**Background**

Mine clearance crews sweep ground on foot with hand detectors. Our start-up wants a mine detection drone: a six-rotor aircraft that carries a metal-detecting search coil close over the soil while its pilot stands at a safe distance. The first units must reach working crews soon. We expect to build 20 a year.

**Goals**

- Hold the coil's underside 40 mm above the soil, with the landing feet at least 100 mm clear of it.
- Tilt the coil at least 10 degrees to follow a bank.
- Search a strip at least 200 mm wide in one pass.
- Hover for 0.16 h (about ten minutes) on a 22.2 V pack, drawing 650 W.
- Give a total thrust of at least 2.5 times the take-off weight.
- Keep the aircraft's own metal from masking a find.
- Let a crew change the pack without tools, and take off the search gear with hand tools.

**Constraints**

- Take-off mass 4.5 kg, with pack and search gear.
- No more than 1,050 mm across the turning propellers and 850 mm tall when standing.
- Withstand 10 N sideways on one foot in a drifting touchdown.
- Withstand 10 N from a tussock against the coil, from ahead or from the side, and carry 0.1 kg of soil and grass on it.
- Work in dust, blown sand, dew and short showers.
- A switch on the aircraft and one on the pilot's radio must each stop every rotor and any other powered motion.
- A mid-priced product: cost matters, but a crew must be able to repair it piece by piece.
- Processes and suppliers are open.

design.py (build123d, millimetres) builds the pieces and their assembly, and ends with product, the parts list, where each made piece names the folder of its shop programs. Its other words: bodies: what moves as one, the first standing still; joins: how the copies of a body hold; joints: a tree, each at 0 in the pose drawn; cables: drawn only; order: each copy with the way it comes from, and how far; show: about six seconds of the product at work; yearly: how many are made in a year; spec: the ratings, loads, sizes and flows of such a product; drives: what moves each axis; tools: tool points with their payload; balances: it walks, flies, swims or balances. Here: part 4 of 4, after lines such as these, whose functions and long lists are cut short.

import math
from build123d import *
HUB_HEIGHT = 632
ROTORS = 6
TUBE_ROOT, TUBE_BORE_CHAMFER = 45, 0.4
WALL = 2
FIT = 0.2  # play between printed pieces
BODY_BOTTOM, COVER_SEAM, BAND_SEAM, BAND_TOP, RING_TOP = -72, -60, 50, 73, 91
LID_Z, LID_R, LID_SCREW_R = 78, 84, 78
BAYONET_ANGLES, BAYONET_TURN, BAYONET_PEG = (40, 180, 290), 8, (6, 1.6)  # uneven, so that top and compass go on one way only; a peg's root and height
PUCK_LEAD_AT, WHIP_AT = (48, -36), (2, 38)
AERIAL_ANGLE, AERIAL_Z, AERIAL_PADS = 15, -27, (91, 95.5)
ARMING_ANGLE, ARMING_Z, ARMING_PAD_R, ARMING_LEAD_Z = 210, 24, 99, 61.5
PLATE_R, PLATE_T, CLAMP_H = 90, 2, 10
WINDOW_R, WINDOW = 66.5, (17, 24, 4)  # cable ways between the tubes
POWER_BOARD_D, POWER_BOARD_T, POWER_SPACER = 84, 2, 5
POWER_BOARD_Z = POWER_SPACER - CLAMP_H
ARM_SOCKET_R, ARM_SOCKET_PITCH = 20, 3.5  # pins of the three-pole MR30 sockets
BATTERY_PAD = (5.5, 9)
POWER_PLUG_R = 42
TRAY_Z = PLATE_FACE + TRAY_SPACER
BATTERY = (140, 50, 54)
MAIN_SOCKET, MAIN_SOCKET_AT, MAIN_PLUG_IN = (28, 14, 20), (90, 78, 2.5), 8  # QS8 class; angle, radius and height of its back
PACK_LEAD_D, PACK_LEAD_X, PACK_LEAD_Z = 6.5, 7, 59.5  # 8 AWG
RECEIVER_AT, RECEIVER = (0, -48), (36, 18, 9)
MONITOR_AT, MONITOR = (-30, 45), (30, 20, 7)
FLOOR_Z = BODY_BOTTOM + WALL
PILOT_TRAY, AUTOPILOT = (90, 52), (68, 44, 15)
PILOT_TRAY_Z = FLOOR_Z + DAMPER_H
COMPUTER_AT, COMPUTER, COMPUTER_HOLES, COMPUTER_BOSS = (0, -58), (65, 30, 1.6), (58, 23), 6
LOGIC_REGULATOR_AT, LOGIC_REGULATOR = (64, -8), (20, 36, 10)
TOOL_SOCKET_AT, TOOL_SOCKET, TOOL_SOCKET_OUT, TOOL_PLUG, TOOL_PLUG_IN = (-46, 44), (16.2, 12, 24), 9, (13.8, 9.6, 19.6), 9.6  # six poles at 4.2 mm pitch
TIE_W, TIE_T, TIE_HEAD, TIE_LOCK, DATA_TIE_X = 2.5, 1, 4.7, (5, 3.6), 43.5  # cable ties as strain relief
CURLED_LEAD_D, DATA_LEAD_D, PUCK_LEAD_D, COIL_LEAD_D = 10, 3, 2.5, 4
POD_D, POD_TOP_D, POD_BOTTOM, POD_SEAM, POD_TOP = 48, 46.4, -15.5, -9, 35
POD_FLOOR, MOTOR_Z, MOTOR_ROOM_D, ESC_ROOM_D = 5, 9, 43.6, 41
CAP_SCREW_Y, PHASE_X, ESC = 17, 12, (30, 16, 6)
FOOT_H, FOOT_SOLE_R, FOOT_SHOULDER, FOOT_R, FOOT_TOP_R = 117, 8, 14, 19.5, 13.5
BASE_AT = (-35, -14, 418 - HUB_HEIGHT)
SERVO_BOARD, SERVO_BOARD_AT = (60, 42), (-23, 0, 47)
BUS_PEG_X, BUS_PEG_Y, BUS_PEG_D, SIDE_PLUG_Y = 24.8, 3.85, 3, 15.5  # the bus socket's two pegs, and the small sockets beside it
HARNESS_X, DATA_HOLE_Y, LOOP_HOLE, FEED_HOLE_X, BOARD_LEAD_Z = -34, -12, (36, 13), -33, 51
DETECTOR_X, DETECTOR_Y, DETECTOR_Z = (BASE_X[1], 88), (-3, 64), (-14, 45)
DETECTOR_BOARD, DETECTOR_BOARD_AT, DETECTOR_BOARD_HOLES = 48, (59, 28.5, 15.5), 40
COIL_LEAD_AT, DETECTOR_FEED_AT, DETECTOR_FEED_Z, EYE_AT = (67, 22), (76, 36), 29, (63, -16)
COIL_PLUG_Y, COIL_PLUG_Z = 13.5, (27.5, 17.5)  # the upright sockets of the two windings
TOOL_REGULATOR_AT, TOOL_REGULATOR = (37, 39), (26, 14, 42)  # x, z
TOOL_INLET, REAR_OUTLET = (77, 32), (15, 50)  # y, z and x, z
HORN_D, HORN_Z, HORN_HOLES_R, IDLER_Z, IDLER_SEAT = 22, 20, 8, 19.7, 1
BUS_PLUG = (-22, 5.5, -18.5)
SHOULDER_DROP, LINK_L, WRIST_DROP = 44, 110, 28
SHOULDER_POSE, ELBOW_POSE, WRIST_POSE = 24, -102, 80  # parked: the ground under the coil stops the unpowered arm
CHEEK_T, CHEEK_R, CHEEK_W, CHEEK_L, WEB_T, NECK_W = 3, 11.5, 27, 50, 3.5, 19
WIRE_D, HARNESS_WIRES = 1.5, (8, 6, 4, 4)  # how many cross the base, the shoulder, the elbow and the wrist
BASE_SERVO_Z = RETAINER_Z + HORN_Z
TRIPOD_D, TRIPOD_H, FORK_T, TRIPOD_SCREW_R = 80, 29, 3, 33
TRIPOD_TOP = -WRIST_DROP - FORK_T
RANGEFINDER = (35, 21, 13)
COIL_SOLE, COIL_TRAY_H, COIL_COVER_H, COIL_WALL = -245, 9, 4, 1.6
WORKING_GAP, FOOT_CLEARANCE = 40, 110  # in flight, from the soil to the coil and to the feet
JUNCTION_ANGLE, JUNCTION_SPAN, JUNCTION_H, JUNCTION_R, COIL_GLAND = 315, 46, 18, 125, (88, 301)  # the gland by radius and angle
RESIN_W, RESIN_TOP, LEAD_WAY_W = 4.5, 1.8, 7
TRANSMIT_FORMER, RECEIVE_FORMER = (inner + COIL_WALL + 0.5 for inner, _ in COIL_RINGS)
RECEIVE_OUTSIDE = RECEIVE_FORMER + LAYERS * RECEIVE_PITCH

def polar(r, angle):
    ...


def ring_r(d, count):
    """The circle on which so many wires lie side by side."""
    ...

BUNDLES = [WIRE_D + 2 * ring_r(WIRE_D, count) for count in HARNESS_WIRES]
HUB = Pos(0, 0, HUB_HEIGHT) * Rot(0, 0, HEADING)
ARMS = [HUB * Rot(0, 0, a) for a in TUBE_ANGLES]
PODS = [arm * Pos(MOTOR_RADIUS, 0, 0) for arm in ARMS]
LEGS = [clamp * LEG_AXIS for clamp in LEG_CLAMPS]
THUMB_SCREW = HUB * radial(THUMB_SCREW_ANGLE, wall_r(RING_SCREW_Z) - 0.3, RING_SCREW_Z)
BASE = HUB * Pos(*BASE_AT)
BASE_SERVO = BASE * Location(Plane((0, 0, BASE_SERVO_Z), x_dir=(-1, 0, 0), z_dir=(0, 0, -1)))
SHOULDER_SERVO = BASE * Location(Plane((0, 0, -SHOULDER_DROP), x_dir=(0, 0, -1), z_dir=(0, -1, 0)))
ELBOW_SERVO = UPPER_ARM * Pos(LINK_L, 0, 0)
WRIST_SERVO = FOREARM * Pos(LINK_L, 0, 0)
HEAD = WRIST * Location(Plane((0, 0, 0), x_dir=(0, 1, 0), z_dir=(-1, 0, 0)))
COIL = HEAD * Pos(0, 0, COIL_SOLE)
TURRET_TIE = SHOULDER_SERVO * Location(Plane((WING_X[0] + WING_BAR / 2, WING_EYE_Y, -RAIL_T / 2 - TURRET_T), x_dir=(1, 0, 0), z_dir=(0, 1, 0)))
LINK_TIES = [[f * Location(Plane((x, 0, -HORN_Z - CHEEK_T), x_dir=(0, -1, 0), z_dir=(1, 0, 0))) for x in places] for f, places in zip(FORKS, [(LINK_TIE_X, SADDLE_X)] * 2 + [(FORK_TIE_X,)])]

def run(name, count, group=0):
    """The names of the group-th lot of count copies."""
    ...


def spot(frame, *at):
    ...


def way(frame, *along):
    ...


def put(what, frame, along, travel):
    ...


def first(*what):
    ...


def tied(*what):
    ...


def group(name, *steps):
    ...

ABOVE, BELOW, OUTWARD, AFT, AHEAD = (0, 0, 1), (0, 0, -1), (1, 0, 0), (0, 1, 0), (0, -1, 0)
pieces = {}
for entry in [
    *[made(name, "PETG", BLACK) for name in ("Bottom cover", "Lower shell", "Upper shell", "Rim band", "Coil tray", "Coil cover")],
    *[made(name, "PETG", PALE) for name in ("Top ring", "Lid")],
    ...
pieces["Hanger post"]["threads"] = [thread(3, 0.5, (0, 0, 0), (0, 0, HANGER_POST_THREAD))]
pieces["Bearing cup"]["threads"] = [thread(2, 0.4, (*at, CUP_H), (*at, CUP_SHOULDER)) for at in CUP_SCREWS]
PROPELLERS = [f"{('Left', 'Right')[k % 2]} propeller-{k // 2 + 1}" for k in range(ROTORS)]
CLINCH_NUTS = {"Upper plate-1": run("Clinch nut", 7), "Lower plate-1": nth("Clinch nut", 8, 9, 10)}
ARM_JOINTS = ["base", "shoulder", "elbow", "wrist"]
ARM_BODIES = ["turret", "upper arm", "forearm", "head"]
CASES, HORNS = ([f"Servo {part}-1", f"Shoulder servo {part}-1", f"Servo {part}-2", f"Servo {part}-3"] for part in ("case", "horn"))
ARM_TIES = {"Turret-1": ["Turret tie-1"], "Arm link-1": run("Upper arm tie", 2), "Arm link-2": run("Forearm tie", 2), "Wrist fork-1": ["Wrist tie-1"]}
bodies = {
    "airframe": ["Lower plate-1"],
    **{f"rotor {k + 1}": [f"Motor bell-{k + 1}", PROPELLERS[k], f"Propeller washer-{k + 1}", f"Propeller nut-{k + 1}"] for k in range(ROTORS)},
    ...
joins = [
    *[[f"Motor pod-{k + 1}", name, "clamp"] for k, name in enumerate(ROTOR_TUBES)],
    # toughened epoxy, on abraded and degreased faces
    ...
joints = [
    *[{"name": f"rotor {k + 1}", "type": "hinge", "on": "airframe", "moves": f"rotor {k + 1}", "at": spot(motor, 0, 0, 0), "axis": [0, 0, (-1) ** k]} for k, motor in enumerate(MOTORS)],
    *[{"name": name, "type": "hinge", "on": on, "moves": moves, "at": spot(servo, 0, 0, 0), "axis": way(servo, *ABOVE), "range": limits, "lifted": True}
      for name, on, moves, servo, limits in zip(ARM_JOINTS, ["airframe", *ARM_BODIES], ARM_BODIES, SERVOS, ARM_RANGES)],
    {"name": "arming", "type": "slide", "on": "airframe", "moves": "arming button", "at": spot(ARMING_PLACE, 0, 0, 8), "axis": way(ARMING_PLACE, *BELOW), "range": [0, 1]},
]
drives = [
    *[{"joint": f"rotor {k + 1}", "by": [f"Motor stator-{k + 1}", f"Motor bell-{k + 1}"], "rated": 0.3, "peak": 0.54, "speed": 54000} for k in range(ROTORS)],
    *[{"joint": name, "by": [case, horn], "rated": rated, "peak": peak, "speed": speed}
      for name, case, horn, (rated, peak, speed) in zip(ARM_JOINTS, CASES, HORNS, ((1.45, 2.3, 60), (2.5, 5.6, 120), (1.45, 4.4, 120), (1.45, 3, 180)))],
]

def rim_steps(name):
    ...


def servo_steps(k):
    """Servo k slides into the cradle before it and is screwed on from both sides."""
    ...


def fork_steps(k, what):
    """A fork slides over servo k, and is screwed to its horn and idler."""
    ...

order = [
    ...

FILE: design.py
    group("tool", first("Base box-1"), put("@bearing", BASE, ABOVE, 65), put(run("Retainer screw", 3), BASE, ABOVE, 60), put("Servo shim-1", BASE, ABOVE, 60), put([CASES[0], HORNS[0]], BASE, ABOVE, 70),
          put("Base journal-1", BASE, BELOW, 10), put("Turret-1", BASE, BELOW, 10), put(run("Turret screw", 4), BASE, BELOW, 30), put(run("Base servo screw", 4), BASE, BELOW, 30),
          put("Detector box-1", BASE, OUTWARD, 10), put(run("Box screw", 4), BASE, OUTWARD, 50), put("Hanger box-1", BASE, AFT, 10), put(run("Box screw", 4, 1), BASE, AFT, 45),
          put("Detector board-1", BASE, OUTWARD, 35), put(run("Board screw", 4, 1), BASE, OUTWARD, 40),
          put("Small grommet-2", BASE, ABOVE, 10), put("Small grommet-3", BASE, AHEAD, 10), put("Big grommet-1", BASE, (-1, 0, 0), 10), tied("Coil lead tie-1", "Curled lead tie-1"),
          put("Detector lid-1", BASE, OUTWARD, 10), put(run("Box lid screw", 4), BASE, OUTWARD, 10),
          put("Tool regulator-1", BASE, AFT, 35), put(run("Hanger post", 2), BASE, ABOVE, 65), put(run("Post screw", 2), BASE, BELOW, 12),
          put("Hanger lid-1", BASE, AFT, 10), put(run("Box lid screw", 4, 1), BASE, AFT, 10),
          put("Harness grommet-1", BASE, AFT, 10), tied("Harness tie-1"),
          put("Servo board-1", BASE, ABOVE, 25), put(run("Board screw", 4), BASE, ABOVE, 28), put("@base lid", BASE, ABOVE, 35), put(run("Base lid screw", 3), BASE, ABOVE, 12),
          *servo_steps(1), *fork_steps(1, "@upper arm"), *servo_steps(2), *fork_steps(2, "@forearm"), *servo_steps(3), *fork_steps(3, "@coil"),
          tied(*[name for ties in ARM_TIES.values() for name in ties])),
    first("Lower plate-1"), put(CLINCH_NUTS["Lower plate-1"], HUB, ABOVE, 5),
    put(run("Pillar", 5), HUB, BELOW, 10), put(run("Pillar screw", 5), HUB, ABOVE, 12),
    # the battery socket's two leads are soldered to the power board on the bench, before either is fitted
    put(run("Board spacer", 4), HUB, ABOVE, 10), put("@power board", HUB, ABOVE, 10), put(run("Board bolt", 4), HUB, ABOVE, 18), put(run("Board nut", 4), HUB, BELOW, 10),
    # each arm is stood on its collars' pegs and plugged; the upper plate's bolts then draw the collars shut
    put("@socket", HUB, ABOVE, 15), *[put(f"@rotor arm {k + 1}", HUB, ABOVE, 25) for k in range(ROTORS)],
    put("@upper plate", HUB, ABOVE, 15), put(run("Clamp bolt", 26), HUB, ABOVE, 35), put(run("Clamp nut", 26), HUB, BELOW, 12),
    put("@lower shell", HUB, BELOW, 75), put(run("Shell screw", 3), HUB, BELOW, 65), put("@upper shell", HUB, ABOVE, 30), put(run("Shell screw", 3, 1), HUB, ABOVE, 50),
    put(run("Tray spacer", 4), HUB, ABOVE, 45), put("Battery tray-1", HUB, ABOVE, 45), put(run("Tray screw", 4), HUB, ABOVE, 45), put(["Receiver-1", "Cell monitor-1"], HUB, ABOVE, 40),
    put("@band", HUB, ABOVE, 15), *rim_steps("Rim screw"),
    put("@cover", HUB, BELOW, 45), put(run("Cover washer", 2), HUB, BELOW, 10), put(run("Cover screw", 2), HUB, BELOW, 20), put("Hanger-1", HUB, BELOW, 10), put(run("Hanger screw", 3), HUB, BELOW, 60),
    put("@tool", HUB, BELOW, 35), put("Cross bolt-1", HUB, OUTWARD, 30), put("Cross nut-1", HUB, (-1, 0, 0), 8), put("Tool plug-1", HUB, BELOW, 14),
    *[put(f"{name}-{k + 1}", leg, BELOW, travel) for k, leg in enumerate(LEGS) for name, travel in (("Leg", 35), ("Foot", FOOT_H))],
    put(PROPELLERS, HUB, ABOVE, 25), put(run("Propeller washer", ROTORS), HUB, ABOVE, 18), put(run("Propeller nut", ROTORS), HUB, ABOVE, 15),
    # these last steps are also the change of the pack: they need no tool, and the aircraft is dead until the plug goes in
    put("Battery-1", HUB, ABOVE, 60), tied(*run("Battery strap", 2)),
    {**put("@top", HUB, ABOVE, 15), "turn": {"at": spot(HUB, 0, 0, 0), "axis": list(ABOVE), "angle": BAYONET_TURN}}, put("Thumb screw-1", THUMB_SCREW, ABOVE, 10),
    put("Battery plug-1", HUB, AFT, 15),
]

# Supply rails
#   22.2 V, 30 A in hover, 163 A with every drive at its peak: battery (203 A) > plug and socket outside the rear wall, below the propellers (the main disconnect)
#       > 200 A fuse on the power board > a 30 A fuse for each rotor > six MR30 plugs (30 A) > six speed controllers, 26 A at most each, on 16 AWG pairs in the tubes
#   22.2 V, fused at 7 A: power board > tool socket and plug > curled lead > tool regulator
#   22.2 V, fused at 3 A: power board > logic regulator
#   12 V, 10 A: tool regulator > XT30 > servo board > a fused 20 AWG pair to each servo, and the detector board (1 A fuse). A servo's socket bears 3 A a contact:
#       base 1.2 A (2 A fuse), shoulder 4 A shared by both its sockets (5 A), elbow 2.3 A (3 A), wrist 1.6 A and the rangefinder (2.5 A)
#   5 V, 5 A: logic regulator > autopilot and computer; the autopilot feeds puck, receiver, radio and arming switch
#   The cell monitor reads each cell and the pack's thermistor. It cuts nothing, which would drop the aircraft: on its alarm the autopilot lands, or won't arm.
#   The pack is charged outside the aircraft. The boards are varnished against dew.
# Drivers and inputs
#   Motors: three phase leads with bullet plugs from the controller under each; its throttle wire comes from the autopilot through the power board. No brakes or encoders.
#   Servos: driver and encoder are inside; one RS-485 pair, terminated and biased on the servo board, runs down the arm's harness to the rangefinder.
#       A TVS array clamps the pair at each of its three sockets on the servo and detector boards.
#       Each servo hangs on a short drop that leaves the harness at a tie on its own link, so that no plug or splice flexes with a joint.
#   Coil: the detector board pulses the outer winding and reads the inner one; it reports on the same bus, and the servo board passes that on to the computer.
#   Stop: the arming switch, and the pilot's cut switch through the receiver, go to the autopilot's safety circuit, which works without its main processor.
#       It blanks the six throttles and parts the ARMED wire from ground; that wire runs through the tool plug to the servo board, and there opens the servos' supply switch itself.
# Leads to the bottom cover and to the lid lie in loops, so that either comes off far enough to unplug them.

def on(body, frame, *points):
    return [(body, (frame * Pos(*point)).position) for point in points]


def cable(d, finish, *parts, bend=None):
    """A cable along a line of corners, each rounded to the bend radius or as far as its legs allow."""
    line = [corner for part in parts for corner in part]
    legs = [b[1] - a[1] for a, b in zip(line, line[1:])]
    reach = [0, *[(bend or 3.3 * d) * math.tan(math.radians(a.get_angle(b)) / 2) for a, b in zip(legs, legs[1:])], 0]
    share = [min(1, leg.length / (a + b)) if a + b else 1 for leg, a, b in zip(legs, reach, reach[1:])]
    reach = [0, *[t * min(a, b) for t, a, b in zip(reach[1:], share, share[1:])], 0]
    through = []
    for k, leg in enumerate(legs):
        along = leg.normalized()
        ends = [(line[k][0], line[k][1] + along * reach[k]), (line[k + 1][0], line[k + 1][1] - along * reach[k + 1])]
        if leg.length - reach[k] - reach[k + 1] < d / 2:
            ends = ends[1:] if k == len(legs) - 1 else ends[:1]
        through += [[body, [round(v, 2) for v in at], [round(v, 4) for v in along]] for body, at in ends]
    return {"d": d, "finish": finish, "through": through}


def strands(d, line, counts):
    """The corners of single wires that lie side by side round a line of corners; counts says how many there are at each."""
    legs = [(b[1] - a[1]).normalized() for a, b in zip(line, line[1:])]
    start = Plane((0, 0, 0), z_dir=legs[0])
    across, wires = (start.x_dir, start.y_dir), [[] for _ in range(max(counts))]
    for (body, at), count, before, after in zip(line, counts, [legs[0], *legs], [*legs, legs[-1]]):
        across = [v - before * (v.dot(before + after) / before.dot(before + after)) for v in across]
        for k in range(count):
            x, y = polar(ring_r(d, count), 360 * k / count)
            wires[k].append((body, at + across[0] * x + across[1] * y))
    return wires


def loom(d, colours, *parts):
    """Single wires laid side by side round a line of corners."""
    line = [corner for part in parts for corner in part]
    return [cable(d, colour, strand) for colour, strand in zip(colours, strands(d, line, [len(colours)] * len(line)))]


def harness(stretches, drops):
    """One bundle in four stretches. Where each of the first three ends, a drop takes the first pair (data) and the last (supply) to a servo; a wire that also goes on has a three-way splice there."""
    line = [corner for stretch in stretches for corner in stretch]
    wires = strands(WIRE_D, line, [count for stretch, count in zip(stretches, HARNESS_WIRES) for _ in stretch])
    lengths, starts, end = [], [0] * len(wires), -1
    for stretch, count, onward, drop in zip(stretches, HARNESS_WIRES, HARNESS_WIRES[1:], drops):
        end += len(stretch)
        for k, (_, *tail) in zip((0, 1, count - 2, count - 1), strands(WIRE_D, [line[end], *drop], [len(BUS)] * (len(drop) + 1))):
            if k < onward:
                lengths += [wires[k][starts[k]:end + 1], [wires[k][end], *tail]]
                starts[k] = end
            else:
                wires[k] += tail
    lengths += [wire[start:] for wire, start in zip(wires, starts)]
    return [cable(WIRE_D, DARK, length, bend=HARNESS_BEND) for length in lengths]


def inside(*points):
    return on("airframe", HUB, *points)


def in_tool(*points):
    return on("airframe", BASE, *points)


def plug_way(body, servo, side, out, pins=0):
    """Straight into one of a servo's two sockets: to all its pins, or to those of the supply (-1)."""
    x, y, z = BUS_PLUG
    return on(body, servo, (x, side * y + 2.4 * pins, z - out), (x, side * y + 2.4 * pins, z))


def through_ties(stretch, *ties, before=8, after=4):
    """The harness's straight way under the ties of one link."""
    r = BUNDLES[stretch] / 2
    return on(ARM_BODIES[stretch], ties[0], (0, r, -before)) + on(ARM_BODIES[stretch], ties[-1], (0, r, after))


RED, DARK, SIGNAL = "red rubber", "black rubber", "grey rubber"
PAIR, DARK_PAIR, BUS, PALE_BUS = (RED, DARK), (DARK,) * 2, (DARK,) * 4, (SIGNAL,) * 4  # a bus: 12 V, ground, A and B
HARNESS_BEND, HARNESS_Y = 12, 19.6  # in the long box it lies between the base servo and the rear wall
BOARD_TOP, ESC_TOP = POWER_BOARD_Z + POWER_BOARD_T, POD_BOTTOM + WALL + ESC[2]
PILOT_TOP, HEADER = PILOT_TRAY_Z + PLATE_T + AUTOPILOT[2], (COMPUTER_AT[1] + 8, FLOOR_Z + COMPUTER_BOSS + COMPUTER[2] + 5)
PLUG_Z, SHELF_Z, (_, MAIN_Y, MAIN_Z) = BOARD_TOP + 2.5, TRAY_Z + WALL, MAIN_SOCKET_AT
BOARD_EDGE = SERVO_BOARD_AT[0] + SERVO_BOARD[0] / 2
CURLED_X, ARMED_X, DATA_X, TOOL_Y = *[TOOL_SOCKET_AT[0] + x for x in (-2, 2, 5)], TOOL_SOCKET_AT[1]
TOOL_SOCKET_TOP, TOOL_PLUG_END = BODY_BOTTOM - TOOL_SOCKET_OUT + TOOL_SOCKET[2], BODY_BOTTOM - TOOL_SOCKET_OUT + TOOL_PLUG_IN - TOOL_PLUG[2]
GLAND = polar(*COIL_GLAND)

cables = [
    # the leads cross the pod to the controller's far ends, so that its cap can drop out and swing aside
    *[cable(3, colour, on("airframe", arm, (ARM_SOCKET_R + 8, s * ARM_SOCKET_PITCH, PLUG_Z)),
            on("airframe", pod, (-21, s * ARM_SOCKET_PITCH, PLUG_Z), (-11, s * 6.4, PLUG_Z), (6, s * 6.4, PLUG_Z), (13, s * 6.4, ESC_TOP))) for arm, pod in zip(ARMS, PODS) for s, colour in ((-1, RED), (1, DARK))],
    *[cable(1.3, SIGNAL, on("airframe", arm, (ARM_SOCKET_R + 8, 0, PLUG_Z), (TUBE_ROOT - 4, 0, PLUG_Z), (TUBE_ROOT + 2, 2.5, 3.2)),
            on("airframe", pod, (-21, 2.5, 3.2), (-13, 4.1, 1.5), (5, 4.1, 1.5), (5, 4.1, ESC_TOP))) for arm, pod in zip(ARMS, PODS)],
    *[cable(2.2, DARK, on("airframe", pod, (-PHASE_X, y, ESC_TOP), (-PHASE_X, y, 0.5), (PHASE_X + 2, y, 0.5), (PHASE_X + 2, y, MOTOR_Z))) for pod in PODS for y in (-2.3, 0, 2.3)],
    *[cable(PACK_LEAD_D, colour, inside(*[(s * (PACK_LEAD_D + FIT) / 2, y, PACK_LEAD_Z) for y in (BATTERY[1] / 2, 142)], *[(s * PACK_LEAD_X, y, MAIN_Z) for y in (142, MAIN_Y + 2 * MAIN_SOCKET[2])]))
      for s, colour in ((-1, RED), (1, DARK))],  # the pack's own leads, to its plug
    *[cable(PACK_LEAD_D, colour, inside((s * PACK_LEAD_X, MAIN_Y, MAIN_Z), (s * PACK_LEAD_X, 62, MAIN_Z), (s * BATTERY_PAD[0], 40, 6.2), (s * BATTERY_PAD[0], 19, 6.2),
                                        (s * BATTERY_PAD[0], BATTERY_PAD[1], BOARD_TOP + 2.9))) for s, colour in ((-1, RED), (1, DARK))],
    cable(3, SIGNAL, inside((-20, BATTERY[1] / 2, PACK_LEAD_Z), (-20, MONITOR_AT[1], PACK_LEAD_Z), (-20, MONITOR_AT[1], SHELF_Z + MONITOR[2]))),  # balance lead and thermistor
    cable(1.5, SIGNAL, inside((MONITOR_AT[0] - MONITOR[0] / 2, 41, 22), (-57, 41, 22), (-57, 41, -23), (-10, 42, -23), (14, 12, -23), (14, 12, PILOT_TOP))),  # cell monitor to autopilot
    *loom(2, PAIR, inside((*polar(POWER_PLUG_R - 10, 150), PLUG_Z), (-55, 35, PLUG_Z), (-55, 35, -24), (-74, 10, -32), (-72, 40, -41), (CURLED_X, TOOL_Y, -41), (CURLED_X, TOOL_Y, TOOL_SOCKET_TOP))),  # to the tool socket
    *loom(1.4, PAIR, inside((*polar(POWER_PLUG_R - 6, 330), PLUG_Z), (*polar(WINDOW_R, 330), PLUG_Z), (*polar(WINDOW_R, 330), -22), (80, -8, -36), (62, -4, -42), (62, -22, -42),
                            (62, -22, FLOOR_Z + LOGIC_REGULATOR[2]))),  # to the logic regulator
    cable(1.5, SIGNAL, inside((0, 2 - POWER_PLUG_R, PLUG_Z), (0, -WINDOW_R, PLUG_Z), (0, -WINDOW_R, -23), (14, -25, -23), (0, 12, -23), (0, 12, PILOT_TOP))),  # ribbon: six throttles, pack voltage
    *loom(1.4, PAIR, inside((64, 0, FLOOR_Z + LOGIC_REGULATOR[2]), (64, 0, -47), (AUTOPILOT[0] / 2, 0, -47))),  # 5 V to the autopilot
    *loom(1.4, PAIR, inside((57, -18, FLOOR_Z + LOGIC_REGULATOR[2]), (57, -18, -49), (20, HEADER[0], -49), (20, *HEADER))),  # 5 V to the computer
    cable(2, SIGNAL, inside((8, -AUTOPILOT[1] / 2, -47), (8, HEADER[0], -47), (8, *HEADER))),  # autopilot to computer
    cable(DATA_LEAD_D, DARK, inside((-18, *HEADER), (-18, HEADER[0], -47), (-52, -36, -47), (-52, 12, -47), (DATA_X, 26, -47), (DATA_X, TOOL_Y, -47), (DATA_X, TOOL_Y, TOOL_SOCKET_TOP))),  # computer to tool socket
    cable(1.2, SIGNAL, inside((-AUTOPILOT[0] / 2, 8, -43), (ARMED_X, 8, -43), (ARMED_X, TOOL_Y, -43), (ARMED_X, TOOL_Y, TOOL_SOCKET_TOP))),  # ARMED, autopilot to tool socket
    cable(2, SIGNAL, inside((*polar(AERIAL_PADS[0] - 38, AERIAL_ANGLE), AERIAL_Z), (*polar(40, AERIAL_ANGLE), AERIAL_Z), (10, 34, AERIAL_Z), (-22, 17, AERIAL_Z), (-22, 17, PILOT_TOP))),  # radio
    cable(PUCK_LEAD_D, DARK, inside((56, 54, 105), (61, 71, 104.5), (83, 41, 99), (58, 3, 90), (*PUCK_LEAD_AT, 91), (*PUCK_LEAD_AT, 61), (20, -70, 58), (-35, -64, 52), (-32, -37, 44), (54, -37, 40),
                                    (54, -37, -30.5), (10, -34, -30.5), (-20, -4, -30.5), (-20, -4, PILOT_TOP))),  # puck
    cable(1.1, DARK, inside((*WHIP_AT, LID_Z), (*WHIP_AT, LID_Z - 4), (WHIP_AT[0], -32, LID_Z - 4), (-46, -44, 68), (-20, -76, 64), (WHIP_AT[0], -48, 60), (WHIP_AT[0], -48, SHELF_Z + RECEIVER[2]))),  # whip to receiver
    *loom(1, (*PAIR, SIGNAL), inside((-8, RECEIVER_AT[1] - RECEIVER[1] / 2, 22), (-8, -WINDOW_R, 22), (-8, -WINDOW_R, -26.5), (-18, -25, -26.5), (-10, 12, -26.5), (-10, 12, PILOT_TOP))),  # receiver
    cable(2, DARK, on("airframe", HUB * Rot(0, 0, ARMING_ANGLE), (ARMING_PAD_R + 3.5, 0, ARMING_Z + 11.5), (ARMING_PAD_R + 7.5, 0, ARMING_LEAD_Z), (WINDOW_R, 0, ARMING_LEAD_Z), (WINDOW_R, 0, -19.5)),
          inside((-25, 4, -19.5), (22, -4, -19.5), (22, -4, PILOT_TOP))),  # arming switch
    cable(CURLED_LEAD_D, DARK, inside((CURLED_X, TOOL_Y, TOOL_PLUG_END), (CURLED_X, TOOL_Y, -127), (-106, -4, -127), (-138, 70, -134)),
          in_tool((-34, *TOOL_INLET), (TOOL_REGULATOR_AT[0] - TOOL_REGULATOR[0] / 2, *TOOL_INLET))),  # the curled lead: a pair in spiral wrap
    cable(DATA_LEAD_D, DARK, inside((DATA_X, TOOL_Y, TOOL_PLUG_END), (DATA_X, TOOL_Y, -101), (8, 20, -122)),
          in_tool((67, 5, 77), (63, DATA_HOLE_Y, BOARD_LEAD_Z), (DATA_TIE_X - TIE_HEAD / 2, DATA_HOLE_Y, BOARD_LEAD_Z), (30, DATA_HOLE_Y, BOARD_LEAD_Z),
                  (16, -SIDE_PLUG_Y, BOARD_LEAD_Z), (BOARD_EDGE - 1, -SIDE_PLUG_Y, BOARD_LEAD_Z))),  # data lead: ground, transmit, receive and ARMED
    *loom(2, PAIR, in_tool((TOOL_REGULATOR_AT[0] - TOOL_REGULATOR[0] / 2, 75, REAR_OUTLET[1]), (REAR_OUTLET[0], 75, REAR_OUTLET[1]), (REAR_OUTLET[0], 45, REAR_OUTLET[1]),
                            (FEED_HOLE_X, 45, BOARD_LEAD_Z), (FEED_HOLE_X, SERVO_BOARD[1] / 2 - 11, BOARD_LEAD_Z))),  # 12 V to the servo board
    *loom(1.3, PALE_BUS, in_tool((BOARD_EDGE - 1, SIDE_PLUG_Y, BOARD_LEAD_Z), (11, SIDE_PLUG_Y, BOARD_LEAD_Z), (17, SIDE_PLUG_Y, 55.5), (*LOOP_HOLE, 55.5), (*LOOP_HOLE, 78), (*DETECTOR_FEED_AT, 72), (*DETECTOR_FEED_AT, DETECTOR_FEED_Z),
                             (DETECTOR_BOARD_AT[0] + 7, DETECTOR_FEED_AT[1], DETECTOR_FEED_Z))),  # to the detector board
    *loom(WIRE_D, BUS, in_tool((BOARD_EDGE - 1, -BUS_PLUG[1], BOARD_LEAD_Z)), plug_way("airframe", BASE_SERVO, -1, BOARD_LEAD_Z - BASE_SERVO_Z + BUS_PLUG[2])),  # to the base servo
    # the arm's harness: a loop behind the long box takes the base's turn, and a bow over each other axis takes that joint's
    *harness([in_tool((BOARD_EDGE - 1, 2, BOARD_LEAD_Z + 1), (22, 2, BOARD_LEAD_Z + 1), (22, HARNESS_Y, 48), (22, HARNESS_Y, BASE_SERVO_Z), (-6, HARNESS_Y, BASE_SERVO_Z), (-19, 6, BASE_SERVO_Z),
                      (HARNESS_X, 6, BASE_SERVO_Z), (HARNESS_X, 60, BASE_SERVO_Z), (-70, 60, -2)) + on("turret", BASE, (-56, 20, -5)) + through_ties(0, TURRET_TIE, after=3),
              on("turret", SHOULDER_SERVO, (-34, -7, -20), (-20, -1, -34), (2, 0, -38)) + through_ties(1, *LINK_TIES[0], before=12),
              on("upper arm", ELBOW_SERVO, (-39, 0, -25), (-8, 3, -39), (19, -7, -39)) + through_ties(2, *LINK_TIES[1], before=10),
              on("forearm", WRIST_SERVO, (-39, 0, -25), (-10, -5, -46), (5, -3, -44)) + through_ties(3, *LINK_TIES[2], before=10, after=12)
              + on("head", HEAD, *[(0, y, -39) for y in (HORN_Z + CHEEK_T + BUNDLES[3] / 2, 4)], (0, 4, TRIPOD_TOP - TRIPOD_H + WALL + RANGEFINDER[2]))],
             [on("turret", SHOULDER_SERVO, (-33, -13, -30)) + plug_way("turret", SHOULDER_SERVO, -1, 12),
              on("upper arm", ELBOW_SERVO, (-36, 6, -27)) + plug_way("upper arm", ELBOW_SERVO, 1, 11),
              on("forearm", WRIST_SERVO, (-36, -6, -27)) + plug_way("forearm", WRIST_SERVO, -1, 11)]),
    *loom(WIRE_D, DARK_PAIR, through_ties(0, TURRET_TIE, after=3)[1:], on("turret", SHOULDER_SERVO, (-34, 2, -24), (-26, 16, -42), (-4, 18, -47), (-5, 9, -31)),
          plug_way("turret", SHOULDER_SERVO, 1, 12, -1)),  # the shoulder's supply is spliced to its second socket too
    *[wire for z, cores in zip(COIL_PLUG_Z, (PAIR, (*PAIR, SIGNAL)))
      for wire in loom(0.8, cores, in_tool((COIL_LEAD_AT[0], 5.5, COIL_LEAD_AT[1]), (COIL_LEAD_AT[0], 8.6, COIL_LEAD_AT[1]), (73, 7, z), (80, 7, z), (80, COIL_PLUG_Y, z),
                                           (DETECTOR_BOARD_AT[0] + 7, COIL_PLUG_Y, z)))],  # the coil cable's cores and drain wire, to their two plugs
    cable(COIL_LEAD_D, DARK, in_tool((COIL_LEAD_AT[0], 5.5, COIL_LEAD_AT[1]), (COIL_LEAD_AT[0], DETECTOR_Y[0] - 0.5, COIL_LEAD_AT[1]), (COIL_LEAD_AT[0], EYE_AT[1], COIL_LEAD_AT[1]),
                                     (70, EYE_AT[1], 56), (70, -44, 56), (69, -44, 22), (*EYE_AT, -2), (*EYE_AT, -26), (57, -42, -46), (83, -102, -139), (86, -126, -215), (14, -106, -306)),
          on("head", COIL, (*GLAND, 62), (*GLAND, COIL_TRAY_H - 2)), bend=90),  # the coil's screened cable hangs free; its spare loop pays out through the eye as the arm unfolds
    *[cable(0.8, "copper", on("head", COIL * Rot(0, 0, COIL_GLAND[1]), (COIL_GLAND[0], y, COIL_TRAY_H - 2), (COIL_GLAND[0], y, COIL_WALL + 1.5), (r, y, COIL_WALL + 1.5)))
      for r in (TRANSMIT_FORMER, RECEIVE_OUTSIDE) for y in (-1, 1)],  # its four cores to the windings' ends
    cable(0.8, "copper", on("head", COIL * Rot(0, 0, COIL_GLAND[1]), (COIL_GLAND[0], 1.5, COIL_TRAY_H - 2), (COIL_GLAND[0], LEAD_WAY_W / 2, COIL_TRAY_H - 4))),  # its drain wire to the screen
]


def step(turns, seconds, *arm):
    return {"move": {**{f"rotor {k + 1}": 360 * turns for k in range(ROTORS)}, **dict(zip(ARM_JOINTS, arm))}, "seconds": seconds, "steady": True}


def scan(turns, seconds, base, reach, rise=0, slope=0):
    """In flight: the coil at its working gap above the soil, so far out from the shoulder, level or raised and tilted to a bank."""
    drop = HUB_HEIGHT + BASE_AT[2] - SHOULDER_DROP + COIL_SOLE + FOOT_CLEARANCE - WORKING_GAP - rise
    lean, fold = math.degrees(math.atan2(reach, drop)), math.degrees(math.acos(math.hypot(reach, drop) / 2 / LINK_L))
    return step(turns, seconds, base, round(fold - lean - SHOULDER_POSE, 1), round(-2 * fold - ELBOW_POSE, 1), round(lean + fold - slope - WRIST_POSE, 1))


PARKED = (0, 0, 0, 0)
show = [step(1, 0.4, *PARKED), scan(4, 0.6, 0, 20), scan(8, 0.8, 45, 85), scan(15, 1.5, -45, 85), scan(19, 0.8, 0, 85), scan(22, 0.6, 0, 110, 30, 15), scan(25, 0.6, 0, -50),
        scan(27, 0.4, 0, 20), step(30, 0.6, *PARKED)]

product = {
    "name": "Mine detection hexacopter",
    "yearly": 20,
    "pieces": pieces,
    "bodies": bodies,
    "joins": joins,
    "joints": joints,
    "drives": drives,
    "tools": [{"on": "Coil tray-1", "at": spot(COIL, 0, 0, 0), "payload_kg": 0.1}],
    "balances": True,
    "cables": cables,
    "order": order,
    "show": show,
    "spec": {"grams": 4500, "volts": 22.2, "watts": 650, "run_hours": 0.16,
             # a touchdown with drift; a rotor's full thrust; a tussock against the coil, in the arm's plane and across it
             "loads": [{"on": "Foot-1", "newtons": 10, "way": way(HUB, *AFT)}, {"on": "Motor pod-1", "newtons": 23, "way": [0, 0, 1]},
                       *[{"on": "Coil tray-1", "newtons": 10, "way": way(HUB, *along)} for along in (OUTWARD, AFT)]]},
}
